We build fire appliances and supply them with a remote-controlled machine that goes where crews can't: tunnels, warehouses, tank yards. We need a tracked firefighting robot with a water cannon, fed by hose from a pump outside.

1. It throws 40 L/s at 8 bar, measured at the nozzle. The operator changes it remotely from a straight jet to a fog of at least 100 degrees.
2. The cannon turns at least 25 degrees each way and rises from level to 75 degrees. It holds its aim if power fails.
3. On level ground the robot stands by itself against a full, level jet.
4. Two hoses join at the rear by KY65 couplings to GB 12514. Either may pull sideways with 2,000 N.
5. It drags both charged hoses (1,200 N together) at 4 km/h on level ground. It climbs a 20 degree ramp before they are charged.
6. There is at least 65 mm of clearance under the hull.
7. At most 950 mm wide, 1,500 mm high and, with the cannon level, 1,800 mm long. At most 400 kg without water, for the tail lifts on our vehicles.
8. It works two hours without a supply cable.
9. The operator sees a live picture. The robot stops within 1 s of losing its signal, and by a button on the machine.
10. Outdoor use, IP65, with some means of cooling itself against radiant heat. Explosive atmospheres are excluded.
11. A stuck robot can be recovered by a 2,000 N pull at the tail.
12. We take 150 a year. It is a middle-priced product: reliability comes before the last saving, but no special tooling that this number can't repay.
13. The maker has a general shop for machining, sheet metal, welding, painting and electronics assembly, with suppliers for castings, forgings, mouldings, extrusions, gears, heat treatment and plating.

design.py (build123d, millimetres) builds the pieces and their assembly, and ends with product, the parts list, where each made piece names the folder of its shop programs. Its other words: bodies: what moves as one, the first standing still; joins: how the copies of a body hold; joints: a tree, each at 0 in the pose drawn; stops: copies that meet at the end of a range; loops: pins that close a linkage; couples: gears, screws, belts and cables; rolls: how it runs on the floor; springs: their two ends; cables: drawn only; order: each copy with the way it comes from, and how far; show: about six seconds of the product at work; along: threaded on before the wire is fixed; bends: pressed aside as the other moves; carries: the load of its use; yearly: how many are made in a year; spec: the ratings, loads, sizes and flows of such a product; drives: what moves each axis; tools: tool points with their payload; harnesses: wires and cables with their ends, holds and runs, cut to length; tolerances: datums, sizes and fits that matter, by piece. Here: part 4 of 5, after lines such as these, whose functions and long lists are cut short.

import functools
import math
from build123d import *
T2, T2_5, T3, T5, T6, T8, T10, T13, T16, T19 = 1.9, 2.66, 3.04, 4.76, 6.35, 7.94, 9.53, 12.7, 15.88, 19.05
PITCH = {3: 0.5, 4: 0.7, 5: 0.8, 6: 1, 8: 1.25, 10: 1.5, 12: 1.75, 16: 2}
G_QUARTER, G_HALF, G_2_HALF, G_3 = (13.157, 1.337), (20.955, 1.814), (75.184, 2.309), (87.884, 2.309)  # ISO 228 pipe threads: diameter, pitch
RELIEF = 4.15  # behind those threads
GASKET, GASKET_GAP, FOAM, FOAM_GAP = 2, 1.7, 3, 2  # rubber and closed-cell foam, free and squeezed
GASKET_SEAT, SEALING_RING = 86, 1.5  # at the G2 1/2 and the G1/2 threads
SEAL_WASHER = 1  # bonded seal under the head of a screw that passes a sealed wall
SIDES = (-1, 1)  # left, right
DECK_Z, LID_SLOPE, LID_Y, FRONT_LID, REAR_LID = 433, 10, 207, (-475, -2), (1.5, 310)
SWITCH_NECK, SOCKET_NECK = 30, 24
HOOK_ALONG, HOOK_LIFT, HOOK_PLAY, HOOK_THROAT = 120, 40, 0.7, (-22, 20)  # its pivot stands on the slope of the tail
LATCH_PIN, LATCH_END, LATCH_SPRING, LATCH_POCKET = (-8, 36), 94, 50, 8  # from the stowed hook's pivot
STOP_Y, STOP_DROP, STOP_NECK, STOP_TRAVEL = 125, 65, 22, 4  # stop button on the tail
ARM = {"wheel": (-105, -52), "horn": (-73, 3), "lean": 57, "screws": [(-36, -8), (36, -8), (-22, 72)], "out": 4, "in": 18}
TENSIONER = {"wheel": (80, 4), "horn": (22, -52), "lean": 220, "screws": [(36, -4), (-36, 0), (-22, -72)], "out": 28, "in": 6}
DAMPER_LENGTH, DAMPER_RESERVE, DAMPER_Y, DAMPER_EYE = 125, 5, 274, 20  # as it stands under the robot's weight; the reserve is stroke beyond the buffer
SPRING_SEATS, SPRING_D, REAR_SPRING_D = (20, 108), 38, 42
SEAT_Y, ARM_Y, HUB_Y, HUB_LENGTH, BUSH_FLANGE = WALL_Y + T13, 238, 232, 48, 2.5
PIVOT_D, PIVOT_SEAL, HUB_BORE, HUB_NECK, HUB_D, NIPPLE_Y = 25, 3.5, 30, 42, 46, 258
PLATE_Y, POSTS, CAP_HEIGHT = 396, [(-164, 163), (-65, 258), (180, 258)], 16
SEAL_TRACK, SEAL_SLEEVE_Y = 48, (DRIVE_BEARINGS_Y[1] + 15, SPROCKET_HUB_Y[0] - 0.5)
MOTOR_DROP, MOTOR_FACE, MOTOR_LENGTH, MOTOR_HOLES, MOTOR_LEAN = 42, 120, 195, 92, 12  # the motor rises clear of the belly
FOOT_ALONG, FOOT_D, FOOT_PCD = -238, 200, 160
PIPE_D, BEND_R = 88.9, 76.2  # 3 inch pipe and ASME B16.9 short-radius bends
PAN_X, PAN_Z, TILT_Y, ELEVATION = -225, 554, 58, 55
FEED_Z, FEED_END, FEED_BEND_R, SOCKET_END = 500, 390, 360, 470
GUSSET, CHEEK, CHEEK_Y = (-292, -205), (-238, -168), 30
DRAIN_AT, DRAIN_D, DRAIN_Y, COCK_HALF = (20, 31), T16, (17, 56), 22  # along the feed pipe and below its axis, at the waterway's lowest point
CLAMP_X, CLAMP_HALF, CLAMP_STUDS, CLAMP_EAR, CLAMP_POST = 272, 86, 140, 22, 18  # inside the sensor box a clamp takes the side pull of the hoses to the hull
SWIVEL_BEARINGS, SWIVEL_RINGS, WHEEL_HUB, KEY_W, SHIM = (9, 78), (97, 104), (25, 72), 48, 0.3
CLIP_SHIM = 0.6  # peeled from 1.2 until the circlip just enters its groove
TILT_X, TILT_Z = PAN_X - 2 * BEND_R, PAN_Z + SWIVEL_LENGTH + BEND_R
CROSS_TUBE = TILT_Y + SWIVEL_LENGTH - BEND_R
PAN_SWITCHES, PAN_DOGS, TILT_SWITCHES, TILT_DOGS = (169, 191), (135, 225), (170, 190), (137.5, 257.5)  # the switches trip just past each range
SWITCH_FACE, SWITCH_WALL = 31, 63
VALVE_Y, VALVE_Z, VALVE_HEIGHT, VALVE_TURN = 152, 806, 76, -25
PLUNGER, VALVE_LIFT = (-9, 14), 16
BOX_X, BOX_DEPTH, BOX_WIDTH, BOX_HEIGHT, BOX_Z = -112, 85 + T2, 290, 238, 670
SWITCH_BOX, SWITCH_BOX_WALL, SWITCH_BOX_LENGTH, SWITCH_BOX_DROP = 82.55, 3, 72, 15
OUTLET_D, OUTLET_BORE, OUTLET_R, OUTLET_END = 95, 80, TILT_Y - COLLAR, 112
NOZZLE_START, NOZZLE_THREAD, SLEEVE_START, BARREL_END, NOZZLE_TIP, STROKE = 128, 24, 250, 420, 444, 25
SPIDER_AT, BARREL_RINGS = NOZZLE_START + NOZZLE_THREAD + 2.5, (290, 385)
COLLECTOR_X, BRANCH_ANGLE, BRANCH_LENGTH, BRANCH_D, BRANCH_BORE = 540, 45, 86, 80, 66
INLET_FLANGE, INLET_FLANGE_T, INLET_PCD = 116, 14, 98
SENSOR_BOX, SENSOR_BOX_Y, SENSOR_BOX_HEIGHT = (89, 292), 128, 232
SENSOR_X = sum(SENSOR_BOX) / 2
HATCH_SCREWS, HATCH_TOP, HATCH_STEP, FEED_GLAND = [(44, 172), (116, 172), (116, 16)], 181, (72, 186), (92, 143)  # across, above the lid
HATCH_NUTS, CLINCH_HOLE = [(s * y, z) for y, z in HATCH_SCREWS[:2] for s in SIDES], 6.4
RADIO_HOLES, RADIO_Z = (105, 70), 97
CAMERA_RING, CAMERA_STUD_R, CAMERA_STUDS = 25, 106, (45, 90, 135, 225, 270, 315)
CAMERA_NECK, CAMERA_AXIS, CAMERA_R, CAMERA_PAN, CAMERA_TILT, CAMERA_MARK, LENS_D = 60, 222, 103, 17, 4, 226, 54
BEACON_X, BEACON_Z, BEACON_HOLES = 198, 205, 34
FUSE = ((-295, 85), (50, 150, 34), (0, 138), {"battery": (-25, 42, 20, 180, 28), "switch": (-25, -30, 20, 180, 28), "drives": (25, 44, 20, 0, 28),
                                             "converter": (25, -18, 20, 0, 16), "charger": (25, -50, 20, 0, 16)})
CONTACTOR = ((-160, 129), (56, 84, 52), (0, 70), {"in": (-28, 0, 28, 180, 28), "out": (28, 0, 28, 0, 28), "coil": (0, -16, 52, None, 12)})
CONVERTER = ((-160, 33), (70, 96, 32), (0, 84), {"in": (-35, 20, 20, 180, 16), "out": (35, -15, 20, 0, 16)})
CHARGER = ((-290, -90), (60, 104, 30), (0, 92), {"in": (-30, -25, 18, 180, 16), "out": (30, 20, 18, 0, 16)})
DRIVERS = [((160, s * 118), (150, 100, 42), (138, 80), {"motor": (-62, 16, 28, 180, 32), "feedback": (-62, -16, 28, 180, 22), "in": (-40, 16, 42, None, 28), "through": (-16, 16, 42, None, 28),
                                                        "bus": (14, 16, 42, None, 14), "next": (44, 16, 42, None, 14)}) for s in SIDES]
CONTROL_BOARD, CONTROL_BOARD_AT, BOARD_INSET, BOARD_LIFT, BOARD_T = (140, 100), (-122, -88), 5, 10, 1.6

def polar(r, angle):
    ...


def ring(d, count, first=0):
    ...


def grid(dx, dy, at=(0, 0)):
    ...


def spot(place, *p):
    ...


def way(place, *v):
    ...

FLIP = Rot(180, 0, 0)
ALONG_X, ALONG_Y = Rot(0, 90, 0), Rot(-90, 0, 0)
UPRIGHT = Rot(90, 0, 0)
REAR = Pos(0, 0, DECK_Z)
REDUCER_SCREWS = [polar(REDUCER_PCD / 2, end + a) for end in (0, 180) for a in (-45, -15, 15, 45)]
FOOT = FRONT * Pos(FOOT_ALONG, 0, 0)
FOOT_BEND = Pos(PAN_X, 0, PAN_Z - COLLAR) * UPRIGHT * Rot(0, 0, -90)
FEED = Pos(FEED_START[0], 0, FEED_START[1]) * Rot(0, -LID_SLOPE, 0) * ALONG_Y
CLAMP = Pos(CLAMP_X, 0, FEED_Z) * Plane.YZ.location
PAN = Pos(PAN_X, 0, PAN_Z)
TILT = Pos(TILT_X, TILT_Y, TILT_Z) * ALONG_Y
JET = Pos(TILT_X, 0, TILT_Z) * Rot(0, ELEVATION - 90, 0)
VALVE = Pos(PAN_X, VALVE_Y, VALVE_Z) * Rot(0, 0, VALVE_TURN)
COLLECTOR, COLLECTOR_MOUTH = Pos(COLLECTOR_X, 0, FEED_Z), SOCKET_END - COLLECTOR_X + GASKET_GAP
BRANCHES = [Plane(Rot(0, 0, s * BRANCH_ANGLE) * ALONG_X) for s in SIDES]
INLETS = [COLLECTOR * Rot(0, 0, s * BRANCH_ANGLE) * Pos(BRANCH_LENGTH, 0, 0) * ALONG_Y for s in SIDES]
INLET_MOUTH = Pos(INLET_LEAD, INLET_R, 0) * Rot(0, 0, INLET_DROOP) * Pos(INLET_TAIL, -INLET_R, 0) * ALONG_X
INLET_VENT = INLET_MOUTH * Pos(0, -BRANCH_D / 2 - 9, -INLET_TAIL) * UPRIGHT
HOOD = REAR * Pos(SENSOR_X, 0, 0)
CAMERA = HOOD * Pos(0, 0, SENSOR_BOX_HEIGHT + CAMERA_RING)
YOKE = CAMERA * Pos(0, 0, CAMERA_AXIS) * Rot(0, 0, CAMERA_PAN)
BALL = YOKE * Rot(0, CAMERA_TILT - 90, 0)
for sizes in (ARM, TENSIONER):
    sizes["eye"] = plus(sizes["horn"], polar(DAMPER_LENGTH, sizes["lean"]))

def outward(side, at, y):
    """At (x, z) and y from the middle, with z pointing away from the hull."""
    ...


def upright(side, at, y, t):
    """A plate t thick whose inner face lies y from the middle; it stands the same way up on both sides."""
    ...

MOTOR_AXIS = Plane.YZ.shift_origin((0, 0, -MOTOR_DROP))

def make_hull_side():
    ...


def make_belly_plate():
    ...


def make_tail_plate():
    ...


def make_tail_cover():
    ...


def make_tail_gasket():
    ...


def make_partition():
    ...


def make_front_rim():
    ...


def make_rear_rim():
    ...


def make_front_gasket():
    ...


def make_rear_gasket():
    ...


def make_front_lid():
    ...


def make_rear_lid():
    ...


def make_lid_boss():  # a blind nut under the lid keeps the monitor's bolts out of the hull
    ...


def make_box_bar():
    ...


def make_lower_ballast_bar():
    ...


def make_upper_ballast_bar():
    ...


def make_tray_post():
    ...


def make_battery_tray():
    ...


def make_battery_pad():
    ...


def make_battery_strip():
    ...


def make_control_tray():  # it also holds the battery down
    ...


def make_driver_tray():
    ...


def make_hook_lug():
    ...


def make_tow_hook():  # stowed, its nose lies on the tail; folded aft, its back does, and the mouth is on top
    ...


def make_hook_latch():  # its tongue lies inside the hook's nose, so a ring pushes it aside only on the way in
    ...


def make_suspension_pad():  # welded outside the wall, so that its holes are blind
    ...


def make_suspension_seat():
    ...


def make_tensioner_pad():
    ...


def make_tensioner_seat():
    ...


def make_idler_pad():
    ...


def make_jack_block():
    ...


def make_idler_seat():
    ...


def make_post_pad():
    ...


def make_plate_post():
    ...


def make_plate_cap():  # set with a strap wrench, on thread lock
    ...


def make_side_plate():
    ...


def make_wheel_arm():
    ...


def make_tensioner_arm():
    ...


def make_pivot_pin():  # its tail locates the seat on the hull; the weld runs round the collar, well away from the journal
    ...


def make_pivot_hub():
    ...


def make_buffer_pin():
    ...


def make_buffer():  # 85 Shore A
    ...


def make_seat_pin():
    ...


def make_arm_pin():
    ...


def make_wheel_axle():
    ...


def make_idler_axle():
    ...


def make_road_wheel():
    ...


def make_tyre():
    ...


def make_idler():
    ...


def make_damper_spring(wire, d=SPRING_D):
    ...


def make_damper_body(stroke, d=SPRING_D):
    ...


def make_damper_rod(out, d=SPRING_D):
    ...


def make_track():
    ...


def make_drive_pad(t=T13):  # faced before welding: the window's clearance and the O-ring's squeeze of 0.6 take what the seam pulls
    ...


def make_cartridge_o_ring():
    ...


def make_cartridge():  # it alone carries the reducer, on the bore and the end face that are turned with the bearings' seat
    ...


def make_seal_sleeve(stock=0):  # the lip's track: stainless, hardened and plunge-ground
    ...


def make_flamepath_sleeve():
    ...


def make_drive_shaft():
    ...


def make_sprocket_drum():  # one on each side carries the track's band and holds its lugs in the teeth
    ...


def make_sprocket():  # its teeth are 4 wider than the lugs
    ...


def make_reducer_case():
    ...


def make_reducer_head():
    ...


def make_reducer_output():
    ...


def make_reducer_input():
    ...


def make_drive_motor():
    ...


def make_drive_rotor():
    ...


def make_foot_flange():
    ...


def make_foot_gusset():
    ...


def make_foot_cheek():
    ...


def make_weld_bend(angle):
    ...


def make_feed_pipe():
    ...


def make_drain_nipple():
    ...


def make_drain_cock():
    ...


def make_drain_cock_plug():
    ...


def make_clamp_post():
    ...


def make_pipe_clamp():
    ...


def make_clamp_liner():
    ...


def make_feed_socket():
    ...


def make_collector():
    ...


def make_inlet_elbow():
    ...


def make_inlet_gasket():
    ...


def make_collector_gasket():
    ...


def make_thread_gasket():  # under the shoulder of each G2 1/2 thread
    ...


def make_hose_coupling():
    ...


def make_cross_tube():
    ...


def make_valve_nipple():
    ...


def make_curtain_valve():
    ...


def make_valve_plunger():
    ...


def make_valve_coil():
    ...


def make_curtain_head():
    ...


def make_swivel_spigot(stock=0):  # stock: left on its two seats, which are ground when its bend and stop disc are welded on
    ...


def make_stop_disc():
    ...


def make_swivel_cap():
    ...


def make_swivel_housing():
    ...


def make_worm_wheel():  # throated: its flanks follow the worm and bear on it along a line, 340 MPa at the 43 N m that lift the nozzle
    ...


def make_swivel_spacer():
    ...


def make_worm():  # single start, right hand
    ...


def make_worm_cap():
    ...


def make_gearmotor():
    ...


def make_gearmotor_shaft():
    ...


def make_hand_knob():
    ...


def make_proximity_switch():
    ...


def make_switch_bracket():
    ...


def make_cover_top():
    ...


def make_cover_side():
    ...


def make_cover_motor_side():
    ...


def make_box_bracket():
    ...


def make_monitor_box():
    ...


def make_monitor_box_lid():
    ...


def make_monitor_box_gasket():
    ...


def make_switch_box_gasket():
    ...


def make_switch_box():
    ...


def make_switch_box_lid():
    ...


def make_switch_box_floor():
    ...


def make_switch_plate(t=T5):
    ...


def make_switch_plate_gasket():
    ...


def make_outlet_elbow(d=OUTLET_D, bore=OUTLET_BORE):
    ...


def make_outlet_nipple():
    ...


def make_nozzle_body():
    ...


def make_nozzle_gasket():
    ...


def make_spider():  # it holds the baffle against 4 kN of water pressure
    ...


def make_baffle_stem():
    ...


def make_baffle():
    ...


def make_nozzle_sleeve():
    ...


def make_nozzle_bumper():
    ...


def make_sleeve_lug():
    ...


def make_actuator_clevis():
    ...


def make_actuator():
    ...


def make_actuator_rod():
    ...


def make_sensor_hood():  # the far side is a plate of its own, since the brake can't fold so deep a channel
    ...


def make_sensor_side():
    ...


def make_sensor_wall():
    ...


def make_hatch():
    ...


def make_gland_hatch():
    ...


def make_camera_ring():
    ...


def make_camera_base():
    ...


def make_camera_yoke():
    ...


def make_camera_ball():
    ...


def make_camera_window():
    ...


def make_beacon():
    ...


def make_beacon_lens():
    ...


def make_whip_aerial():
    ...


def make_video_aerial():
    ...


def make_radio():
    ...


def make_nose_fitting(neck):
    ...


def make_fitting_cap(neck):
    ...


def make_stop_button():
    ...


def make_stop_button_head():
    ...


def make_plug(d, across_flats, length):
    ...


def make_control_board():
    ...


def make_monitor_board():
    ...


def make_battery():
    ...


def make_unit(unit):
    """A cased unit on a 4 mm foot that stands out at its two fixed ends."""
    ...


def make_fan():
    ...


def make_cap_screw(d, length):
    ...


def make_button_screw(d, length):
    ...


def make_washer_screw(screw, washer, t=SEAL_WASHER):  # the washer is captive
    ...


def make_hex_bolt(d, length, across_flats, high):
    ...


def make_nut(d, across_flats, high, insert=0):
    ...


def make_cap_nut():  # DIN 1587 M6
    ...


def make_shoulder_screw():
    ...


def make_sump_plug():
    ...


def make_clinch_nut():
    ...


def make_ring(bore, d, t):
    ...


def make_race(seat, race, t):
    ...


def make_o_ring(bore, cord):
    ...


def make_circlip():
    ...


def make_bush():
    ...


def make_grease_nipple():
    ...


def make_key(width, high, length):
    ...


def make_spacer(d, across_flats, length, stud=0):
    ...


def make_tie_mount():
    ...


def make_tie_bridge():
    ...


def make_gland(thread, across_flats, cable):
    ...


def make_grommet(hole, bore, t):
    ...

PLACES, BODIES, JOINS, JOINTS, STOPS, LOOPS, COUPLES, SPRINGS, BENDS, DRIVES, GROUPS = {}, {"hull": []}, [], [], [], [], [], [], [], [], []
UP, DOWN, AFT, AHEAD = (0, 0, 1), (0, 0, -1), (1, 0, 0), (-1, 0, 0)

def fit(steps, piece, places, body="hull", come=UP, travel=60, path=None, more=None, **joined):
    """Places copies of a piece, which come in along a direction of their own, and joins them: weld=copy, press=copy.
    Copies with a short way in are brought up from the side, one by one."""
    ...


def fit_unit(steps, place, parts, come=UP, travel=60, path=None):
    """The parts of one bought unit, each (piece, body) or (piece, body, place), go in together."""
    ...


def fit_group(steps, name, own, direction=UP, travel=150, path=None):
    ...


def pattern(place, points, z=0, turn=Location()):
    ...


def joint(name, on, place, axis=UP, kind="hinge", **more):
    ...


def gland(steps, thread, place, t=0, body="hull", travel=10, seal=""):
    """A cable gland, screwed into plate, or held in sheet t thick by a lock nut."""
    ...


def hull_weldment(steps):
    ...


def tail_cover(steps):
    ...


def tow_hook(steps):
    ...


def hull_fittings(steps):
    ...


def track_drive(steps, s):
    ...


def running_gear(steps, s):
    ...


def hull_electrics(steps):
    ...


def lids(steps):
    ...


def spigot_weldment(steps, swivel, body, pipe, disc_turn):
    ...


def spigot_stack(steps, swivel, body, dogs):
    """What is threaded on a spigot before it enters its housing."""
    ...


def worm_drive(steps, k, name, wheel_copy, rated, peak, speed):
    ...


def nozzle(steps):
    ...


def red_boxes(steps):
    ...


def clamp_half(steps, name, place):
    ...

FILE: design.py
def monitor(outer_steps):
    pan, tilt, steps, knee, neck, outlet = "monitor pan", "monitor tilt", [], [], [], []
    flange = fit(steps, "Foot flange", FOOT)
    webs = [fit(steps, "Foot gusset", upright(-1, (0, 0), -T10 / 2, T10), come=(0, 1, 0), weld=flange),
            *fit(steps, "Foot cheek", [upright(s, (0, 0), CHEEK_Y - T10 / 2, T10) for s in SIDES], come=(0, 1, 0), weld=flange)]
    bend = fit(knee, "Foot bend", FOOT_BEND, weld=webs)
    spigot_weldment(knee, PAN, "hull", bend, 0)  # these three swing 220, and are ground as one before webs and feed pipe come on
    fit_group(steps, "pan spigot", knee, UP, 100)
    pipe = fit(steps, "Feed pipe", FEED, come=AFT, weld=bend)
    fit(steps, "Drain nipple", FEED * Pos(*DRAIN_AT, DRAIN_Y[1]), weld=pipe)
    fit(steps, "Feed socket", Pos(SOCKET_END, 0, FEED_Z) * ALONG_X, weld=pipe)  # like the nipples, clocked at welding by what screws on to it
    wheels = [spigot_stack(steps, PAN, "hull", PAN_DOGS)]

    last = fit(neck, "Swivel housing", PAN, pan)
    last = fit(neck, "Riser bend", Plane((PAN_X, 0, TILT_Z - BEND_R), UP, AHEAD).location, pan, AFT, weld=last)
    last = fit(neck, "Cross tube", Pos(PAN_X, BEND_R, TILT_Z), pan, (0, 1, 0), weld=last)
    fit(neck, "Valve nipple", VALVE, pan, weld=last)
    last = fit(neck, "Return bend", Pos(PAN_X, BEND_R + CROSS_TUBE, TILT_Z) * Rot(0, 0, 90), pan, AFT, weld=last)
    fit(neck, "Swivel housing", TILT, pan, AHEAD, 150, weld=last)
    fit_group(steps, "gooseneck", neck, UP, 130)
    joint(pan, "hull", PAN * Pos(0, 0, KEY_W), range=[-30, 30])  # both ranges are the controller's; limit switches and hard stops lie beyond them
    joint(tilt, pan, TILT * Pos(0, 0, KEY_W), range=[-5 - ELEVATION, 80 - ELEVATION])  # from below level, since the robot squats under the jet

    elbow = fit(outlet, "Outlet elbow", JET * Plane((0, OUTLET_R, 0), (0, -1, 0), AHEAD).location, tilt)
    fit(outlet, "Outlet nipple", JET, tilt, weld=elbow)
    spigot_weldment(outlet, TILT, tilt, elbow, TILT_DOGS[0])
    wheels.append(spigot_stack(outlet, TILT, tilt, TILT_DOGS))
    fit_group(steps, "outlet", outlet, (0, -1, 0), 260)
    worm_drive(steps, 0, "pan", wheels[0], 40, 48, 24)
    worm_drive(steps, 1, "tilt", wheels[1], 90, 105, 10)
    drain = FEED * Pos(*DRAIN_AT, DRAIN_Y[1] + COCK_HALF) * UPRIGHT * Rot(0, 0, 90)
    cock = fit_unit(steps, drain, [("Drain cock", "hull"), ("Drain cock plug", "drain cock")], AFT)  # on thread sealant
    joint("drain cock", "hull", drain, range=[0, 90], holds_by=cock)  # its PTFE seats grip the ball
    STOPS.extend({"joint": "drain cock", "at": end, "between": cock} for end in (0, 90))
    stem = VALVE * Pos(0, 0, VALVE_HEIGHT / 2) * ALONG_X
    fit(steps, "Sealing ring", VALVE * Pos(0, 0, -SEALING_RING), pan)
    valve = fit_unit(steps, VALVE, [("Curtain valve", pan), ("Curtain valve plunger", "curtain valve", stem), ("Curtain valve coil", pan, stem)])[:2]
    joint("curtain valve", pan, stem, kind="slide", range=[0, VALVE_LIFT], holds_by=valve)  # its own spring holds it shut, and its coil open
    STOPS.extend({"joint": "curtain valve", "at": end, "between": valve} for end in (0, VALVE_LIFT))
    fit(steps, "Sealing ring", VALVE * Pos(0, 0, VALVE_HEIGHT), pan)
    fit(steps, "Curtain head", VALVE * Pos(0, 0, VALVE_HEIGHT + SEALING_RING), pan)
    nozzle(steps)
    red_boxes(steps)
    studs = grid(0, CLAMP_STUDS, (CLAMP_X, 0))
    fit(outer_steps, "Clamp stud", pattern(REAR, studs, 111))
    fit(outer_steps, "Clamp nut, thread lock", pattern(Location(), studs, FEED_Z - CLAMP_EAR - 2.5, FLIP), come=DOWN, travel=90)
    fit(outer_steps, "Clamp washer", pattern(Location(), studs, FEED_Z - CLAMP_EAR - 2.5), travel=90)
    clamp_half(outer_steps, "lower", CLAMP * FLIP)  # it waits 8 low, and its nuts run it up to the pipe once the foot is tight: it sets 8 either way
    fit_group(outer_steps, "monitor", steps, UP, 200)
    fit(outer_steps, "Foot washer", pattern(FOOT, ring(FOOT_PCD, 4, 45), T13), travel=10)
    fit(outer_steps, "Foot bolt", pattern(FOOT, ring(FOOT_PCD, 4, 45), T13 + 3), travel=42)
    clamp_half(outer_steps, "upper", CLAMP)
    fit(outer_steps, "Clamp washer", pattern(Location(), studs, FEED_Z + CLAMP_EAR))
    fit(outer_steps, "Clamp nut, thread lock", pattern(Location(), studs, FEED_Z + CLAMP_EAR + 2.5))


def inlet(steps):
    fit(steps, "Collector gasket", Pos(SOCKET_END, 0, FEED_Z) * ALONG_X)
    fit(steps, "Collector", COLLECTOR, come=AFT)  # screwed on until level, and locked by anaerobic thread sealant
    for place in INLETS:
        elbow = place * Pos(GASKET_GAP, 0, 0)
        fit(steps, "Inlet stud", pattern(place * ALONG_X, ring(INLET_PCD, 4, 45), 26))
        fit(steps, "Inlet gasket", place * ALONG_X)
        fit(steps, "Inlet elbow", elbow, come=AFT)
        fit(steps, "Inlet nut", [elbow * ALONG_X * Rot(0, 0, 45 + 90 * k) * Pos(0, INLET_PCD / 2, INLET_FLANGE_T) for k in range(4)], travel=11)
        fit(steps, "Vent plug", elbow * INLET_VENT)  # on thread sealant
        fit(steps, "Thread gasket", elbow * INLET_MOUTH * Pos(0, 0, -GASKET_GAP))
        fit(steps, "Hose coupling", elbow * INLET_MOUTH * Rot(0, 0, 90))


def sensor_box(steps):
    own, door, (front, back) = [], [], SENSOR_BOX
    facing = lambda x, s: Plane((x, 0, DECK_Z), (0, s, 0), (s, 0, 0)).location
    studs = [polar(CAMERA_STUD_R, a) for a in CAMERA_STUDS]
    hood = fit(own, "Sensor hood", HOOD)
    fit(own, "Clinch nut", pattern(HOOD, studs, SENSOR_BOX_HEIGHT - T3, FLIP), press=hood)
    fit(own, "Sensor side", upright(1, (0, DECK_Z), SENSOR_BOX_Y - T3, T3), come=DOWN, weld=hood)
    for name, place in (("front", facing(front + T3, -1)), ("back", facing(back - T3, 1))):
        frame = []
        wall = fit(frame, "Sensor wall", place, weld=hood)
        fit(frame, "Clinch nut", pattern(place, HATCH_NUTS, 0, FLIP), press=wall)
        fit_group(own, f"{name} sensor wall", frame, way(place), 60)
    fit_unit(own, Pos(BEACON_X, -SENSOR_BOX_Y - 37, DECK_Z + BEACON_Z), [("Beacon", "hull"), ("Beacon lens", "hull")], (0, -1, 0))
    fit(own, "Screw M4x10, thread lock", pattern(outward(-1, (BEACON_X, DECK_Z + BEACON_Z), SENSOR_BOX_Y), grid(BEACON_HOLES, 0), -T3, FLIP), travel=15)
    for s, piece in zip(SIDES, ("Data radio", "Video transmitter")):
        wall = outward(s, (SENSOR_X, DECK_Z + RADIO_Z), SENSOR_BOX_Y)
        fit(own, piece, wall * FLIP * Pos(0, 0, T3), path=[[0, -30 * s, 0], [0, 0, -160]])
        fit(own, "Cover screw M4x10, thread lock", pattern(wall, grid(*RADIO_HOLES)))
    fit(own, "Camera ring", CAMERA * Pos(0, 0, -CAMERA_RING), glue=hood)
    fit(own, "Camera spacer", pattern(CAMERA, studs, -CAMERA_RING))
    base, yoke, ball, _ = fit_unit(own, CAMERA, [("Camera base", "hull"), ("Camera yoke", "camera pan", YOKE), ("Camera ball", "camera tilt", BALL), ("Camera window", "camera tilt", BALL)])
    fit(own, "Screw M5x40", pattern(CAMERA, studs, 8), travel=41)
    fit_group(steps, "sensor box", own, UP, 940)
    hatch = facing(front, -1)
    fit(door, "Gland hatch", hatch)
    HOLDS["hatch"] = gland(door, 20, hatch * Pos(*FEED_GLAND, T2), T2, seal=", for conduit")
    fit_group(steps, "gland hatch", door, AHEAD, 30)
    fit(steps, "Hatch", facing(front - T2, 1), come=DOWN, travel=30)
    for s, place in zip(SIDES, (facing(back + T2, -1), facing(back, 1))):
        fit(steps, "Hatch", place, path=[[6, 0, 0], [0, 60 * s, 0], [0, 0, 15], [0, 200 * s, 0]])
    for end in (facing(front - T2, -1), facing(back + T2, 1)):
        fit(steps, "Cover screw M5x8, thread lock", pattern(end, HATCH_NUTS), travel=15)
        fit(steps, "Cover screw M5x12, thread lock", pattern(end, [(s * y, z) for y, z in HATCH_SCREWS[2:] for s in SIDES]), travel=15)
    joint("camera pan", "hull", CAMERA * Pos(0, 0, CAMERA_NECK))
    joint("camera tilt", "camera pan", YOKE, (0, 1, 0), range=[-15 - CAMERA_TILT, 90 - CAMERA_TILT])
    DRIVES.append({"joint": "camera pan", "by": [base, yoke], "rated": 2, "peak": 3, "speed": 40})
    DRIVES.append({"joint": "camera tilt", "by": [yoke, ball], "rated": 1.5, "peak": 2, "speed": 30})


ORDER, HOLDS, TREADS = [], {}, {s: {} for s in SIDES}
hull_weldment(ORDER)
hull_fittings(ORDER)
for side in SIDES:
    track_drive(ORDER, side)
    running_gear(ORDER, side)
for stage in (hull_electrics, tail_cover, tow_hook, lids, monitor, sensor_box, inlet):
    stage(ORDER)


def copies(name, piece):
    return [place * piece for place in PLACES[name]]


if __name__ == "__main__":
    assembly = Compound(children=[
        *copies("Hull side", make_hull_side()),  # Hull side
        *copies("Belly plate", make_belly_plate()),  # Belly plate
        *copies("Tail plate", make_tail_plate()),  # Tail plate
        *copies("Partition", make_partition()),  # Partition
        *copies("Front rim", make_front_rim()),  # Front rim
        *copies("Rear rim", make_rear_rim()),  # Rear rim
        *copies("Front gasket", make_front_gasket()),  # Front gasket
        *copies("Rear gasket", make_rear_gasket()),  # Rear gasket
        *copies("Front lid", make_front_lid()),  # Front lid
        *copies("Rear lid", make_rear_lid()),  # Rear lid
        *copies("Lid boss", make_lid_boss()),  # Lid boss
        *copies("Box bar", make_box_bar()),  # Box bar
        *copies("Tray post", make_tray_post()),  # Tray post
        *copies("Lower ballast bar", make_lower_ballast_bar()),  # Lower ballast bar
        *copies("Upper ballast bar", make_upper_ballast_bar()),  # Upper ballast bar

        *copies("Battery tray", make_battery_tray()),  # Battery tray
        *copies("Battery pad", make_battery_pad()),  # Battery pad
        *copies("Battery strip", make_battery_strip()),  # Battery strip
        *copies("Control tray", make_control_tray()),  # Control tray
        *copies("Driver tray", make_driver_tray()),  # Driver tray
        *copies("Hook lug", make_hook_lug()),  # Hook lug
        *copies("Tow hook", make_tow_hook()),  # Tow hook
        *copies("Suspension pad", make_suspension_pad()),  # Suspension pad
        *copies("Tensioner pad", make_tensioner_pad()),  # Tensioner pad
        *copies("Idler pad", make_idler_pad()),  # Idler pad
        *copies("Post pad", make_post_pad()),  # Post pad
        *copies("Drive pad", make_drive_pad()),  # Drive pad
        *copies("Jack block", make_jack_block()),  # Jack block
        *copies("Suspension seat", make_suspension_seat()),  # Suspension seat
        *copies("Tensioner seat", make_tensioner_seat()),  # Tensioner seat
        *copies("Idler seat", make_idler_seat()),  # Idler seat
        *copies("Wheel arm", make_wheel_arm()),  # Wheel arm
        *copies("Tensioner arm", make_tensioner_arm()),  # Tensioner arm
        *copies("Pivot pin", make_pivot_pin()),  # Pivot pin
        *copies("Pivot hub", make_pivot_hub()),  # Pivot hub
        *copies("Seat pin", make_seat_pin()),  # Seat pin
        *copies("Arm pin", make_arm_pin()),  # Arm pin
        *copies("Wheel axle", make_wheel_axle()),  # Wheel axle
        *copies("Idler axle", make_idler_axle()),  # Idler axle
        *copies("Road wheel", make_road_wheel()),  # Road wheel
        *copies("Tyre", make_tyre()),  # Tyre
        *copies("Idler", make_idler()),  # Idler
        *copies("Plate post", make_plate_post()),  # Plate post
        *copies("Plate cap", make_plate_cap()),  # Plate cap
        *copies("Side plate", make_side_plate()),  # Side plate
        *copies("Cartridge", make_cartridge()),  # Cartridge
        *copies("Flamepath sleeve", make_flamepath_sleeve()),  # Flamepath sleeve
        *copies("Drive shaft", make_drive_shaft()),  # Drive shaft
        *copies("Sprocket", make_sprocket()),  # Sprocket
        *copies("Sprocket drum", make_sprocket_drum()),  # Sprocket drum
        *copies("Foot flange", make_foot_flange()),  # Foot flange
        *copies("Foot gusset", make_foot_gusset()),  # Foot gusset
        *copies("Foot cheek", make_foot_cheek()),  # Foot cheek
        *copies("Feed pipe", make_feed_pipe()),  # Feed pipe
        *copies("Feed socket", make_feed_socket()),  # Feed socket
        *copies("Collector", make_collector()),  # Collector
        *copies("Collector gasket", make_collector_gasket()),  # Collector gasket
        *copies("Inlet elbow", make_inlet_elbow()),  # Inlet elbow
        *copies("Inlet gasket", make_inlet_gasket()),  # Inlet gasket
        *copies("Thread gasket", make_thread_gasket()),  # Thread gasket
        *copies("Cross tube", make_cross_tube()),  # Cross tube
        *copies("Valve nipple", make_valve_nipple()),  # Valve nipple
        *copies("Swivel spigot", make_swivel_spigot()),  # Swivel spigot
        *copies("Stop disc", make_stop_disc()),  # Stop disc
        *copies("Swivel cap", make_swivel_cap()),  # Swivel cap
        *copies("Swivel housing", make_swivel_housing()),  # Swivel housing
        *copies("Swivel spacer", make_swivel_spacer()),  # Swivel spacer
        *copies("Worm wheel", make_worm_wheel()),  # Worm wheel
        *copies("Worm", make_worm()),  # Worm
        *copies("Worm cap", make_worm_cap()),  # Worm cap
        *copies("Switch bracket", make_switch_bracket()),  # Switch bracket
        *copies("Cover top", make_cover_top()),  # Cover top
        *copies("Cover side", make_cover_side()),  # Cover side
        *copies("Cover motor side", make_cover_motor_side()),  # Cover motor side
        *copies("Box bracket", make_box_bracket()),  # Box bracket
        *copies("Monitor box", make_monitor_box()),  # Monitor box
        *copies("Monitor box lid", make_monitor_box_lid()),  # Monitor box lid
        *copies("Monitor box gasket", make_monitor_box_gasket()),  # Monitor box gasket
        *copies("Switch box", make_switch_box()),  # Switch box
        *copies("Switch box floor", make_switch_box_floor()),  # Switch box floor
        *copies("Switch box lid", make_switch_box_lid()),  # Switch box lid
        *copies("Switch box gasket", make_switch_box_gasket()),  # Switch box gasket
        *copies("Switch plate", make_switch_plate()),  # Switch plate
        *copies("Outlet elbow", make_outlet_elbow()),  # Outlet elbow
        *copies("Outlet nipple", make_outlet_nipple()),  # Outlet nipple
        *copies("Nozzle body", make_nozzle_body()),  # Nozzle body
        *copies("Nozzle gasket", make_nozzle_gasket()),  # Nozzle gasket
        *copies("Spider", make_spider()),  # Spider
        *copies("Baffle stem", make_baffle_stem()),  # Baffle stem
        *copies("Baffle", make_baffle()),  # Baffle
        *copies("Nozzle sleeve", make_nozzle_sleeve()),  # Nozzle sleeve
        *copies("Nozzle bumper", make_nozzle_bumper()),  # Nozzle bumper
        *copies("Sleeve lug", make_sleeve_lug()),  # Sleeve lug
        *copies("Actuator clevis", make_actuator_clevis()),  # Actuator clevis
        *copies("Sensor hood", make_sensor_hood()),  # Sensor hood
        *copies("Sensor side", make_sensor_side()),  # Sensor side
        *copies("Sensor wall", make_sensor_wall()),  # Sensor wall
        *copies("Hatch", make_hatch()),  # Hatch
        *copies("Gland hatch", make_gland_hatch()),  # Gland hatch
        *copies("Camera ring", make_camera_ring()),  # Camera ring
        *copies("Control board", make_control_board()),  # Control board
        *copies("Monitor board", make_monitor_board()),  # Monitor board
        *copies("Tail cover", make_tail_cover()),  # Tail cover
        *copies("Tail gasket", make_tail_gasket()),  # Tail gasket
        *copies("Hook latch", make_hook_latch()),  # Hook latch
        *copies("Buffer pin", make_buffer_pin()),  # Buffer pin
        *copies("Buffer", make_buffer()),  # Buffer
        *copies("Drain nipple", make_drain_nipple()),  # Drain nipple
        *copies("Clamp post", make_clamp_post()),  # Clamp post
        *copies("Pipe clamp", make_pipe_clamp()),  # Pipe clamp
        *copies("Switch plate gasket", make_switch_plate_gasket()),  # Switch plate gasket
        *copies("Seal sleeve", make_seal_sleeve()),  # Seal sleeve
        *copies("Track", make_track()),  # Track
        *copies("Damper body", make_damper_body(ARM["out"] + ARM["in"] + DAMPER_RESERVE)),  # Damper body
        *copies("Damper rod", make_damper_rod(ARM["out"])),  # Damper rod
        *copies("Damper spring", make_damper_spring(6)),  # Damper spring
        *copies("Rear damper body", make_damper_body(ARM["out"] + ARM["in"] + DAMPER_RESERVE, REAR_SPRING_D)),  # Rear damper body
        *copies("Rear damper rod", make_damper_rod(ARM["out"], REAR_SPRING_D)),  # Rear damper rod
        *copies("Rear damper spring", make_damper_spring(8, REAR_SPRING_D)),  # Rear damper spring
        *copies("Tensioner damper body", make_damper_body(TENSIONER["out"] + TENSIONER["in"])),  # Tensioner damper body
        *copies("Tensioner damper rod", make_damper_rod(TENSIONER["out"])),  # Tensioner damper rod
        *copies("Tensioner damper spring", make_damper_spring(4.5)),  # Tensioner damper spring
        *copies("Reducer case", make_reducer_case()),  # Reducer case
        *copies("Reducer head", make_reducer_head()),  # Reducer head
        *copies("Reducer output", make_reducer_output()),  # Reducer output
        *copies("Reducer input", make_reducer_input()),  # Reducer input
        *copies("Drive motor", make_drive_motor()),  # Drive motor
        *copies("Drive motor rotor", make_drive_rotor()),  # Drive motor rotor
        *copies("Drive bearing inner ring", make_race(40, 49, 15)),  # Drive bearing inner ring
        *copies("Drive bearing outer ring", make_race(68, 49.1, 15)),  # Drive bearing outer ring
        *copies("Wheel bearing inner ring", make_race(20, 28.6, 14)),  # Wheel bearing inner ring
        *copies("Wheel bearing outer ring", make_race(47, 28.7, 14)),  # Wheel bearing outer ring
        *copies("Swivel bearing inner ring", make_race(75, 81.5, 10)),  # Swivel bearing inner ring
        *copies("Swivel bearing outer ring", make_race(95, 81.6, 10)),  # Swivel bearing outer ring
        *copies("Worm bearing inner ring", make_race(15, 20.4, 9)),  # Worm bearing inner ring
        *copies("Worm bearing outer ring", make_race(32, 20.5, 9)),  # Worm bearing outer ring
        *copies("Pivot bush", make_bush()),  # Pivot bush
        *copies("Grease nipple", make_grease_nipple()),  # Grease nipple
        *copies("Shaft seal", make_ring(SEAL_TRACK, 62, 8)),  # Shaft seal
        *copies("Preload washer", make_ring(60, 67.6, 1)),  # Preload washer
        *copies("Shaft key", make_key(10, 8, 40)),  # Shaft key
        *copies("Swivel key", make_key(8, 5, 32)),  # Swivel key
        *copies("Swivel circlip", make_circlip()),  # Swivel circlip
        *copies("Swivel shim", make_ring(88, 94.8, SHIM)),  # Swivel shim
        *copies("Circlip shim", make_ring(75.2, 81, CLIP_SHIM)),  # Circlip shim
        *copies("Swivel O-ring", make_o_ring(69, 3)),  # Swivel O-ring
        *copies("Sleeve O-ring", make_o_ring(84.5, 3)),  # Sleeve O-ring
        *copies("Cartridge O-ring", make_cartridge_o_ring()),  # Cartridge O-ring
        *copies("Pivot seal", make_ring(34, 40, PIVOT_SEAL)),  # Pivot seal
        *copies("Worm seal", make_ring(9.96, 26, 7)),  # Worm seal
        *copies("Sealing ring", make_ring(21, 26, SEALING_RING)),  # Sealing ring
        *copies("Foot bend", make_weld_bend(90 + LID_SLOPE)),  # Foot bend
        *copies("Riser bend", make_weld_bend(90)),  # Riser bend
        *copies("Return bend", make_weld_bend(180)),  # Return bend
        *copies("Hose coupling", make_hose_coupling()),  # Hose coupling
        *copies("Curtain valve", make_curtain_valve()),  # Curtain valve
        *copies("Curtain valve coil", make_valve_coil()),  # Curtain valve coil
        *copies("Curtain valve plunger", make_valve_plunger()),  # Curtain valve plunger
        *copies("Curtain head", make_curtain_head()),  # Curtain head
        *copies("Drain cock", make_drain_cock()),  # Drain cock
        *copies("Drain cock plug", make_drain_cock_plug()),  # Drain cock plug
        *copies("Vent plug", make_hex_bolt(10, 12, 14, 7)),  # Vent plug
        *copies("Sump plug", make_sump_plug()),  # Sump plug
        *copies("Pan gearmotor", make_gearmotor()),  # Pan gearmotor
        *copies("Pan gearmotor shaft", make_gearmotor_shaft()),  # Pan gearmotor shaft
        *copies("Tilt gearmotor", make_gearmotor()),  # Tilt gearmotor
        *copies("Tilt gearmotor shaft", make_gearmotor_shaft()),  # Tilt gearmotor shaft
        *copies("Hand knob", make_hand_knob()),  # Hand knob
        *copies("Knob pin", make_ring(1.8, 3, 20)),  # Knob pin
        *copies("Nozzle actuator", make_actuator()),  # Nozzle actuator
        *copies("Nozzle actuator rod", make_actuator_rod()),  # Nozzle actuator rod
        *copies("Proximity switch", make_proximity_switch()),  # Proximity switch
        *copies("Switch nut", make_nut(12, 18, 6)),  # Switch nut
        *copies("Trip dog", make_spacer(5, 8, SWITCH_FACE - 1, 6)),  # Trip dog
        *copies("Camera base", make_camera_base()),  # Camera base
        *copies("Camera yoke", make_camera_yoke()),  # Camera yoke
        *copies("Camera ball", make_camera_ball()),  # Camera ball
        *copies("Camera window", make_camera_window()),  # Camera window
        *copies("Beacon", make_beacon()),  # Beacon
        *copies("Beacon lens", make_beacon_lens()),  # Beacon lens
        *copies("Whip aerial", make_whip_aerial()),  # Whip aerial
        *copies("Video aerial", make_video_aerial()),  # Video aerial
        *copies("Data radio", make_radio()),  # Data radio
        *copies("Video transmitter", make_radio()),  # Video transmitter
        *copies("Battery", make_battery()),  # Battery
        *copies("Main fuse", make_unit(FUSE)),  # Main fuse
        *copies("Contactor", make_unit(CONTACTOR)),  # Contactor
        *copies("Converter", make_unit(CONVERTER)),  # Converter
        *copies("Charging unit", make_unit(CHARGER)),  # Charging unit
        *copies("Motor driver", make_unit(DRIVERS[0])),  # Motor driver
        *copies("Fan", make_fan()),  # Fan
        *copies("Main switch", make_nose_fitting(SWITCH_NECK)),  # Main switch
        *copies("Main switch nut", make_nut(SWITCH_NECK, 36, 5)),  # Main switch nut
        *copies("Main switch cap", make_fitting_cap(SWITCH_NECK)),  # Main switch cap
        *copies("Charging socket", make_nose_fitting(SOCKET_NECK)),  # Charging socket
        *copies("Charging socket nut", make_nut(SOCKET_NECK, 30, 5)),  # Charging socket nut
        *copies("Charging socket cap", make_fitting_cap(SOCKET_NECK)),  # Charging socket cap
        *copies("Stop button", make_stop_button()),  # Stop button
        *copies("Stop button head", make_stop_button_head()),  # Stop button head
        *copies("Stop button nut", make_nut(STOP_NECK, 27, 4)),  # Stop button nut
        *copies("Breather", make_plug(12, 14, 8)),  # Breather
        *copies("Blanking plug", make_plug(20, 24, 8)),  # Blanking plug
        *copies("Gland M12", make_gland(12, 15, 3.5)),  # Gland M12
        *copies("Gland M16", make_gland(16, 19, 6)),  # Gland M16
        *copies("Gland M16, small seal", make_gland(16, 19, 4.6)),  # Gland M16, small seal
        *copies("Gland M16, for conduit", make_gland(16, 19, 10)),  # Gland M16, for conduit
        *copies("Gland M20", make_gland(20, 24, 12.5)),  # Gland M20
        *copies("Gland M20, for conduit", make_gland(20, 24, 12.5)),  # Gland M20, for conduit
        *copies("Gland nut M12", make_nut(12, 15, 3)),  # Gland nut M12
        *copies("Gland nut M16", make_nut(16, 19, 3)),  # Gland nut M16
        *copies("Gland nut M20", make_nut(20, 24, 3)),  # Gland nut M20
        *copies("Tie mount", make_tie_mount()),  # Tie mount
        *copies("Tie bridge", make_tie_bridge()),  # Tie bridge
        *copies("Tray grommet", make_grommet(24, 20, T5)),  # Tray grommet
        *copies("Board standoff", make_spacer(3, 5.5, BOARD_LIFT, 4.5)),  # Board standoff
        *copies("Clinch standoff", make_ring(3, 5.42, T2 + BOARD_LIFT)),  # Clinch standoff
        *copies("Monitor box spacer", make_spacer(4, 7, BOX_DEPTH - T2)),  # Monitor box spacer
        *copies("Switch box spacer", make_spacer(4, 7, SWITCH_BOX_LENGTH)),  # Switch box spacer
        *copies("Camera spacer", make_ring(5.3, 10, CAMERA_RING)),  # Camera spacer
        *copies("Idler washer", make_ring(13, 24, 4)),  # Idler washer
        *copies("Idler bolt, thread lock", make_cap_screw(12, 35)),  # Idler bolt, thread lock
        *copies("Idler guide screw, thread lock", make_shoulder_screw()),  # Idler guide screw, thread lock
        *copies("Jack screw", make_hex_bolt(10, 50, 16, 6.4)),  # Jack screw
        *copies("Jack nut", make_nut(10, 16, 5)),  # Jack nut
        *copies("Post stud", make_ring(0, 12, -30)),  # Post stud
        *copies("Inlet stud", make_ring(0, 8, -40)),  # Inlet stud
        *copies("Inlet nut", make_nut(8, 13, 6.8)),  # Inlet nut
        *copies("Foot bolt", make_hex_bolt(16, 40, 24, 10)),  # Foot bolt
        *copies("Foot washer", make_ring(17, 30, 3)),  # Foot washer
        *copies("Clamp stud", make_ring(0, 12, -110)),  # Clamp stud
        *copies("Clamp nut, thread lock", make_nut(12, 18, 10.8)),  # Clamp nut, thread lock
        *copies("Clamp washer", make_ring(13, 24, 2.5)),  # Clamp washer
        *copies("Clamp liner", make_clamp_liner()),  # Clamp liner
        *copies("Tail stud", make_ring(0, 6, 16)),  # Tail stud
        *copies("Tail spacer", make_ring(8.2, 14, FOAM_GAP)),  # Tail spacer
        *copies("Tail washer", make_ring(6.4, 12, 1.6)),  # Tail washer
        *copies("Tail nut, thread lock", make_cap_nut()),  # Tail nut, thread lock
        *copies("Hook bolt", make_hex_bolt(12, 55, 18, 7.5)),  # Hook bolt
        *copies("Hook nut", make_nut(12, 18, 10.8, 3.6)),  # Hook nut
        *copies("Hook spring washer", make_ring(13, 24, 0.5)),  # Hook spring washer
        *copies("Latch pin", make_ring(0, 4, 24)),  # Latch pin
        *copies("Latch spring", make_ring(6, 8, LATCH_POCKET - HOOK_THROAT[0] - T2)),  # Latch spring
        *copies("Axle washer", make_ring(9, 28, 3)),  # Axle washer
        *copies("Sprocket washer", make_ring(13.5, 44, 4)),  # Sprocket washer
        *copies("Seal washer M12", make_ring(12.7, 18, SEAL_WASHER)),  # Seal washer M12
        *copies("Damper screw, thread lock", make_washer_screw(make_cap_screw(6, 12), 18, 1.6)),  # Damper screw, thread lock
        *copies("Sealing screw M4x10, thread lock", make_washer_screw(make_button_screw(4, 10), 8)),  # Sealing screw M4x10, thread lock
        *copies("Sealing screw M4x16, thread lock", make_washer_screw(make_button_screw(4, 16), 8)),  # Sealing screw M4x16, thread lock
        *copies("Sealing screw M5x10, thread lock", make_washer_screw(make_cap_screw(5, 10), 9)),  # Sealing screw M5x10, thread lock
        *copies("Sealing screw M6x45, thread lock", make_washer_screw(make_cap_screw(6, 45), 10)),  # Sealing screw M6x45, thread lock
        *copies("Lock nut M5", make_nut(5, 8, 4.7, 1.5)),  # Lock nut M5
        *copies("Lid spacer", make_ring(10.5, 20, FOAM_GAP)),  # Lid spacer
        *copies("Clinch nut", make_clinch_nut()),  # Clinch nut
        *copies("Lid screw", make_button_screw(8, 20)),  # Lid screw
        *copies("Cover screw M4x10, thread lock", make_button_screw(4, 10)),  # Cover screw M4x10, thread lock
        *copies("Cover screw M5x8, thread lock", make_button_screw(5, 8)),  # Cover screw M5x8, thread lock
        *copies("Cover screw M5x10, thread lock", make_button_screw(5, 10)),  # Cover screw M5x10, thread lock
        *copies("Cover screw M5x12, thread lock", make_button_screw(5, 12)),  # Cover screw M5x12, thread lock
        *copies("Screw M3x6, thread lock", make_cap_screw(3, 6)),  # Screw M3x6, thread lock
        *copies("Screw M4x10, thread lock", make_cap_screw(4, 10)),  # Screw M4x10, thread lock
        *copies("Screw M4x12, thread lock", make_cap_screw(4, 12)),  # Screw M4x12, thread lock
        *copies("Screw M4x30, thread lock", make_cap_screw(4, 30)),  # Screw M4x30, thread lock
        *copies("Screw M5x8, thread lock", make_cap_screw(5, 8)),  # Screw M5x8, thread lock
        *copies("Screw M5x10, thread lock", make_cap_screw(5, 10)),  # Screw M5x10, thread lock
        *copies("Screw M5x12, thread lock", make_cap_screw(5, 12)),  # Screw M5x12, thread lock
        *copies("Screw M5x16, thread lock", make_cap_screw(5, 16)),  # Screw M5x16, thread lock
        *copies("Screw M5x40", make_cap_screw(5, 40)),  # Screw M5x40
        *copies("Screw M5x45, thread lock", make_cap_screw(5, 45)),  # Screw M5x45, thread lock
        *copies("Screw M5x50", make_cap_screw(5, 50)),  # Screw M5x50
        *copies("Screw M6x16, thread lock", make_cap_screw(6, 16)),  # Screw M6x16, thread lock
        *copies("Screw M6x25, thread lock", make_cap_screw(6, 25)),  # Screw M6x25, thread lock
        *copies("Screw M8x16, thread lock", make_cap_screw(8, 16)),  # Screw M8x16, thread lock
        *copies("Screw M8x25, thread lock", make_cap_screw(8, 25)),  # Screw M8x25, thread lock
        *copies("Screw M8x50, thread lock", make_cap_screw(8, 50)),  # Screw M8x50, thread lock
        *copies("Screw M10x20, thread lock", make_cap_screw(10, 20)),  # Screw M10x20, thread lock
        *copies("Screw M12x25, thread lock", make_cap_screw(12, 25)),  # Screw M12x25, thread lock
    ])


def threads(size, start, end, points=((0, 0),), plane=Plane.XY, male=False):
    d, pitch = size if isinstance(size, tuple) else (size, PITCH[size])
    return [{"male": male, "d": d, "pitch": pitch, "from": spot(plane.location, *p, start), "to": spot(plane.location, *p, end)} for p in points]


def seats(*fits, faces=()):
    """Round seats as (diameter, z, ISO band on that diameter), or as (point, band) where they lie off the axis.
    Faces that set an end float, as (diameter, z): each lies within 0.03 of its place."""
    rounds = [{"at": [-at[0] / 2, 0, at[1]] if at[1:] else at[0], "size": band, "ra": 0.8} for *at, band in fits]
    return {"general": "ISO 2768-mK", "features": rounds + [{"at": [-d / 2, 0, z], "place": 0.03} for d, z in faces]}


def made(material, finish, **more):
    return {"material": material, "finish": finish, **more}


def bought(name, finish=None, grams=None, material=None, **more):
    return {key: value for key, value in {"bought": name, "finish": finish, "grams": grams, "material": material, **more}.items() if value}


S235, S355, DC01, C45, STAINLESS, BRONZE = "mild steel S235", "structural steel S355", "steel DC01", "steel C45", "stainless steel 304", "phosphor bronze"
CRMO = "alloy steel 42CrMo4"
ALLOY, SHEET_ALLOY, CAST_ALLOY, EPDM = "aluminium 6061-T6", "aluminium 5052-H32", "aluminium A356", "rubber EPDM"
SPONGE = "foam"  # closed-cell EPDM, self-adhesive on one face
HULL, RED, BLACK, WHITE, ANODISED, ZINC, RUBBER = "#c8c1b2 paint", "#d0261c paint", "black paint", "white paint", "black anodised", "zinc steel", "black rubber"
BLACK_ZINC = "black zinc steel"
MOTOR = "brushless servo motor 48 V 1500 W, 4.4 N m at 3250 rpm, with encoder and 6 N m spring-applied brake"
REDUCER = "right-angle bevel planetary gearbox 18:1, hollow shaft 35"
DAMPER = "coil-over oil damper 129 x 27, spring 56 N/mm, free length 111"  # 770 N at the front and middle wheels
REAR_DAMPER = "coil-over oil damper 129 x 27, spring 175 N/mm, free length 95"  # stiffer than the others, for the recoil of a level jet
LIGHT_DAMPER = "coil-over oil damper 153 x 34, spring 11 N/mm, free length 146"  # 750 N of tension in the track, and 300 N after taking up 24 of it
PAN_MOTOR = "geared DC motor 24 V 60 W, 16:1, 2 N m at 192 rpm, with encoder and suppression capacitors"
TILT_MOTOR = "geared DC motor 24 V 60 W, 38:1, 4.5 N m at 80 rpm, with encoder and suppression capacitors"
LINEAR = "linear actuator 24 V 12 W, lead screw, 400 N, stroke 25, with end switches and potentiometer"
SOLENOID = "solenoid valve G1/2, 24 V 10 W, normally closed"
COCK = "mini ball valve G1/4 female, PN 30, stainless, wing handle"
DOME = "vehicle pan and tilt infrared camera 24 V 30 W, IP66, stepper motors with encoders, slip ring"
FLASHER = "LED beacon with sounder 24 V 3 W"
MUSHROOM = "emergency stop button 40, latching, IP67, M22 neck, positive-opening contact 24 V 3 A"

PIECES = {
    "Hull side": made(S235, HULL),
    "Belly plate": made(S235, HULL),
    "Tail plate": made(S235, HULL),
    "Partition": made(S235, HULL),
    "Front rim": made(S235, HULL),
    "Rear rim": made(S235, HULL),
    "Front gasket": made(SPONGE, "black foam"),
    "Rear gasket": made(SPONGE, "black foam"),
    "Front lid": made(S235, HULL),
    "Rear lid": made(S235, HULL),
    "Lid boss": made(S235, HULL),
    "Box bar": made(S235, HULL),
    "Tray post": made(S235, HULL),
    "Lower ballast bar": made(S235, HULL),
    "Upper ballast bar": made(S235, HULL),
    "Battery tray": made(DC01, HULL),
    "Battery pad": made(EPDM, RUBBER),
    "Battery strip": made(SPONGE, "black foam"),
    "Control tray": made(SHEET_ALLOY, "aluminium"),
    "Driver tray": made(SHEET_ALLOY, "aluminium"),
    "Hook lug": made(S235, HULL),
    "Tow hook": made(S355, BLACK),
    "Suspension pad": made(S235, HULL),
    "Tensioner pad": made(S235, HULL),
    "Idler pad": made(S235, HULL),
    "Post pad": made(S235, HULL),
    "Drive pad": made(S235, HULL),
    "Jack block": made(S235, HULL),
    "Suspension seat": made(S355, BLACK_ZINC),
    "Tensioner seat": made(S355, BLACK_ZINC),
    "Idler seat": made(S355, BLACK_ZINC),
    "Wheel arm": made(S355, BLACK_ZINC),
    "Tensioner arm": made(S355, BLACK_ZINC),
    "Pivot pin": made(CRMO, BLACK_ZINC),
    "Pivot hub": made(S355, BLACK_ZINC),
    "Seat pin": made(CRMO, BLACK_ZINC),
    "Arm pin": made(CRMO, BLACK_ZINC),
    "Wheel axle": made(CRMO, BLACK_ZINC),
    "Idler axle": made(CRMO, BLACK_ZINC),
    "Road wheel": made(ALLOY, ANODISED),
    "Tyre": made("rubber NR", RUBBER),
    "Idler": made(C45, BLACK_ZINC),  # its weight is ballast
    "Plate post": made(STAINLESS, "stainless steel", threads=threads(16, PLATE_Y - SEAT_Y, PLATE_Y - SEAT_Y - 22)),
    "Plate cap": made(STAINLESS, "stainless steel", threads=threads(16, -4.15, -23, male=True)),
    "Side plate": made(ALLOY, HULL),
    "Cartridge": made(C45, ZINC),
    "Flamepath sleeve": made(BRONZE, "bronze"),
    "Drive shaft": made(CRMO, "nickel steel"),
    "Sprocket": made(C45, BLACK_ZINC),
    "Sprocket drum": made(ALLOY, ANODISED),
    "Foot flange": made(STAINLESS, RED),
    "Foot gusset": made(STAINLESS, RED),
    "Foot cheek": made(STAINLESS, RED),
    "Feed pipe": made(STAINLESS, RED),
    "Feed socket": made(STAINLESS, RED, threads=threads(G_3, RELIEF, 24, male=True)),
    "Collector": made(CAST_ALLOY, BLACK, threads=threads(G_3, COLLECTOR_MOUTH, COLLECTOR_MOUTH + 24, plane=Plane.YZ) + [t for b in BRANCHES for t in threads(8, BRANCH_LENGTH, BRANCH_LENGTH - INLET_FLANGE_T, ring(INLET_PCD, 4, 45), b)]),
    "Collector gasket": made(EPDM, RUBBER),
    "Inlet elbow": made(CAST_ALLOY, BLACK),
    "Inlet gasket": made(EPDM, RUBBER),
    "Thread gasket": made(EPDM, RUBBER),
    "Cross tube": made(STAINLESS, RED),
    "Valve nipple": made(STAINLESS, RED, threads=threads(G_HALF, 1.5, 14, male=True)),
    "Swivel spigot": made(STAINLESS, "stainless steel"),
    "Stop disc": made(STAINLESS, RED),
    "Swivel cap": made(STAINLESS, RED),
    "Swivel housing": made(STAINLESS, RED),
    "Swivel spacer": made(STAINLESS, "stainless steel"),
    "Worm wheel": made(BRONZE, "bronze"),
    "Worm": made(CRMO, "nickel steel"),
    "Worm cap": made(ALLOY, ANODISED),
    "Switch bracket": made(DC01, ZINC),
    "Cover top": made(DC01, RED),
    "Cover side": made(DC01, RED),
    "Cover motor side": made(DC01, RED),
    "Box bracket": made(S235, RED),
    "Monitor box": made(DC01, RED),
    "Monitor box lid": made(DC01, RED),
    "Monitor box gasket": made(SPONGE, "black foam"),
    "Switch box": made(S235, RED),
    "Switch box floor": made(DC01, RED),
    "Switch box lid": made(DC01, RED),
    "Switch box gasket": made(SPONGE, "black foam"),
    "Switch plate": made(STAINLESS, "stainless steel"),
    "Outlet elbow": made(STAINLESS, RED),
    "Outlet nipple": made(STAINLESS, RED, threads=threads(G_2_HALF, NOZZLE_START + RELIEF, NOZZLE_START + NOZZLE_THREAD, male=True)),
    "Nozzle body": made(ALLOY, ANODISED, threads=threads(G_2_HALF, NOZZLE_START + GASKET_GAP, SPIDER_AT)),
    "Nozzle gasket": made(EPDM, RUBBER),
    "Spider": made(STAINLESS, "stainless steel"),
    "Baffle stem": made(STAINLESS, "stainless steel"),
    "Baffle": made(ALLOY, ANODISED),
    "Nozzle sleeve": made(ALLOY, ANODISED),
    "Nozzle bumper": made(EPDM, RUBBER),
    "Sleeve lug": made(ALLOY, ANODISED),
    "Actuator clevis": made(STAINLESS, BLACK),
    "Sensor hood": made(DC01, HULL),
    "Sensor side": made(DC01, HULL),
    "Sensor wall": made(DC01, HULL),
    "Hatch": made(DC01, HULL),
    "Gland hatch": made(DC01, HULL),
    "Camera ring": made(SPONGE, "black foam"),
    "Control board": made("FR4", "green plastic"),
    "Monitor board": made("FR4", "green plastic"),
    "Tail cover": made(S235, HULL),
    "Tail gasket": made(SPONGE, "black foam"),
    "Hook latch": made(STAINLESS, "stainless steel"),
    "Buffer pin": made(S355, BLACK_ZINC),
    "Buffer": made("rubber NR", RUBBER),
    "Drain nipple": made(STAINLESS, RED, threads=threads(G_QUARTER, 2, 10, male=True)),
    "Clamp post": made(S235, HULL),
    "Pipe clamp": made(ALLOY, ANODISED),
    "Switch plate gasket": made(EPDM, RUBBER),
    "Seal sleeve": made("stainless steel 420", "stainless steel"),
    "Track": bought("rubber track 150 x 60 x 42 links, steel cord, flame-retardant and antistatic", "#38383a rubber", 9680, "rubber"),
    "Damper body": bought(DAMPER, BLACK, 150),
    "Damper rod": bought(DAMPER, "chrome", 90),
    "Damper spring": bought(DAMPER, BLACK, 200, "spring steel"),
    "Rear damper body": bought(REAR_DAMPER, BLACK, 160),
    "Rear damper rod": bought(REAR_DAMPER, "chrome", 100),
    "Rear damper spring": bought(REAR_DAMPER, BLACK, 260, "spring steel"),
    "Tensioner damper body": bought(LIGHT_DAMPER, BLACK, 150),
    "Tensioner damper rod": bought(LIGHT_DAMPER, "chrome", 90),
    "Tensioner damper spring": bought(LIGHT_DAMPER, BLACK, 160, "spring steel"),
    "Reducer case": bought(REDUCER, "grey paint", 1100, threads=threads(6, 0, -13, REDUCER_SCREWS)),
    "Reducer head": bought(REDUCER, "grey paint", 3300, threads=threads(8, -MOTOR_FACE, 18 - MOTOR_FACE, grid(MOTOR_HOLES, MOTOR_HOLES), MOTOR_AXIS)),
    "Reducer output": bought(REDUCER, "steel", 1200),
    "Reducer input": bought(REDUCER, "steel", 500),
    "Drive motor": bought(MOTOR, BLACK, 6200),
    "Drive motor rotor": bought(MOTOR, "steel", 2100),
    "Drive bearing inner ring": bought("ball bearing 6008-2RS, 40 x 68 x 15", "steel", 65),
    "Drive bearing outer ring": bought("ball bearing 6008-2RS, 40 x 68 x 15", "steel", 125),
    "Wheel bearing inner ring": bought("BEARING 6204"),
    "Wheel bearing outer ring": bought("BEARING 6204"),
    "Swivel bearing inner ring": bought("stainless angular contact ball bearing 71815-2RS, 75 x 95 x 10", "stainless steel", 55),
    "Swivel bearing outer ring": bought("stainless angular contact ball bearing 71815-2RS, 75 x 95 x 10", "stainless steel", 95),
    "Worm bearing inner ring": bought("BEARING 6002"),
    "Worm bearing outer ring": bought("BEARING 6002"),
    "Pivot bush": bought("flanged sintered bronze bush 25 x 30 x 20", "bronze", 34, "sintered bronze"),
    "Grease nipple": bought("grease nipple DIN 71412 A M6, for waterproof EP2 grease", "stainless steel", 3, threads=threads(6, 0, -5, male=True)),
    "Shaft seal": bought("radial shaft seal DIN 3760 AS 48 x 62 x 8, with dust lip and stainless spring", RUBBER, 25, "rubber NBR"),
    "Preload washer": bought("wave spring washer for a 68 bore, free height 3", "blackened steel", 3, "spring steel"),
    "Shaft key": bought("parallel key DIN 6885 A 10 x 8 x 40", "steel", 24),
    "Swivel key": bought("parallel key DIN 6885-3 A 8 x 5 x 32", "stainless steel", 10),
    "Swivel circlip": bought("circlip DIN 471 75 x 2.5, stainless", "stainless steel", 25, "stainless spring steel 301", flexible=True),
    "Swivel shim": bought("laminated peel shim 88 x 94.8, stainless", "stainless steel", 2, STAINLESS),
    "Circlip shim": bought("laminated peel shim 75.2 x 81 x 1.2, stainless", "stainless steel", 3, STAINLESS),
    "Swivel O-ring": bought("ORING 69x3", material=EPDM),
    "Sleeve O-ring": bought("ORING 84.5x3", material=EPDM),
    "Cartridge O-ring": bought("O-ring ISO 3601 107 x 2.5", RUBBER, 2, "rubber NBR"),
    "Pivot seal": bought("square-section dirt seal ring 34 x 40 x 3.5, NBR 50 Shore", "black rubber", 1, "rubber NBR"),
    "Worm seal": bought("radial shaft seal DIN 3760 AS 10 x 26 x 7", RUBBER, 6, "rubber NBR"),
    "Sealing ring": bought("sealing ring DIN 7603 A 21 x 26 x 1.5", "copper", 2.5, "copper"),
    "Foot bend": bought("butt-weld bend ASME B16.9, 3 inch 10S, short radius, cut to 100 degrees", RED, 860, STAINLESS),
    "Riser bend": bought("butt-weld elbow ASME B16.9, 3 inch 10S, short radius, 90 degrees", RED, 780, STAINLESS),
    "Return bend": bought("butt-weld return ASME B16.9, 3 inch 10S, short radius, 180 degrees", RED, 1560, STAINLESS),
    "Hose coupling": bought("fire hose coupling KY65 with G2 1/2 male thread and check flap", "aluminium", 750, CAST_ALLOY, threads=threads(G_2_HALF, 0, -20, male=True)),
    "Curtain valve": bought(SOLENOID, "brass", 650, "brass CW617N", threads=threads(G_HALF, 0, 17) + threads(G_HALF, VALVE_HEIGHT, VALVE_HEIGHT - 17)),
    "Curtain valve coil": bought(SOLENOID, "black plastic", 220),
    "Curtain valve plunger": bought(SOLENOID, "stainless steel", 40),
    "Curtain head": bought("water curtain spray head G1/2", ANODISED, 700, ALLOY, threads=threads(G_HALF, 0, -14, male=True)),
    "Drain cock": bought(COCK, "stainless steel", 75, STAINLESS, threads=threads(G_QUARTER, -COCK_HALF, 12 - COCK_HALF, plane=Plane.YZ)),
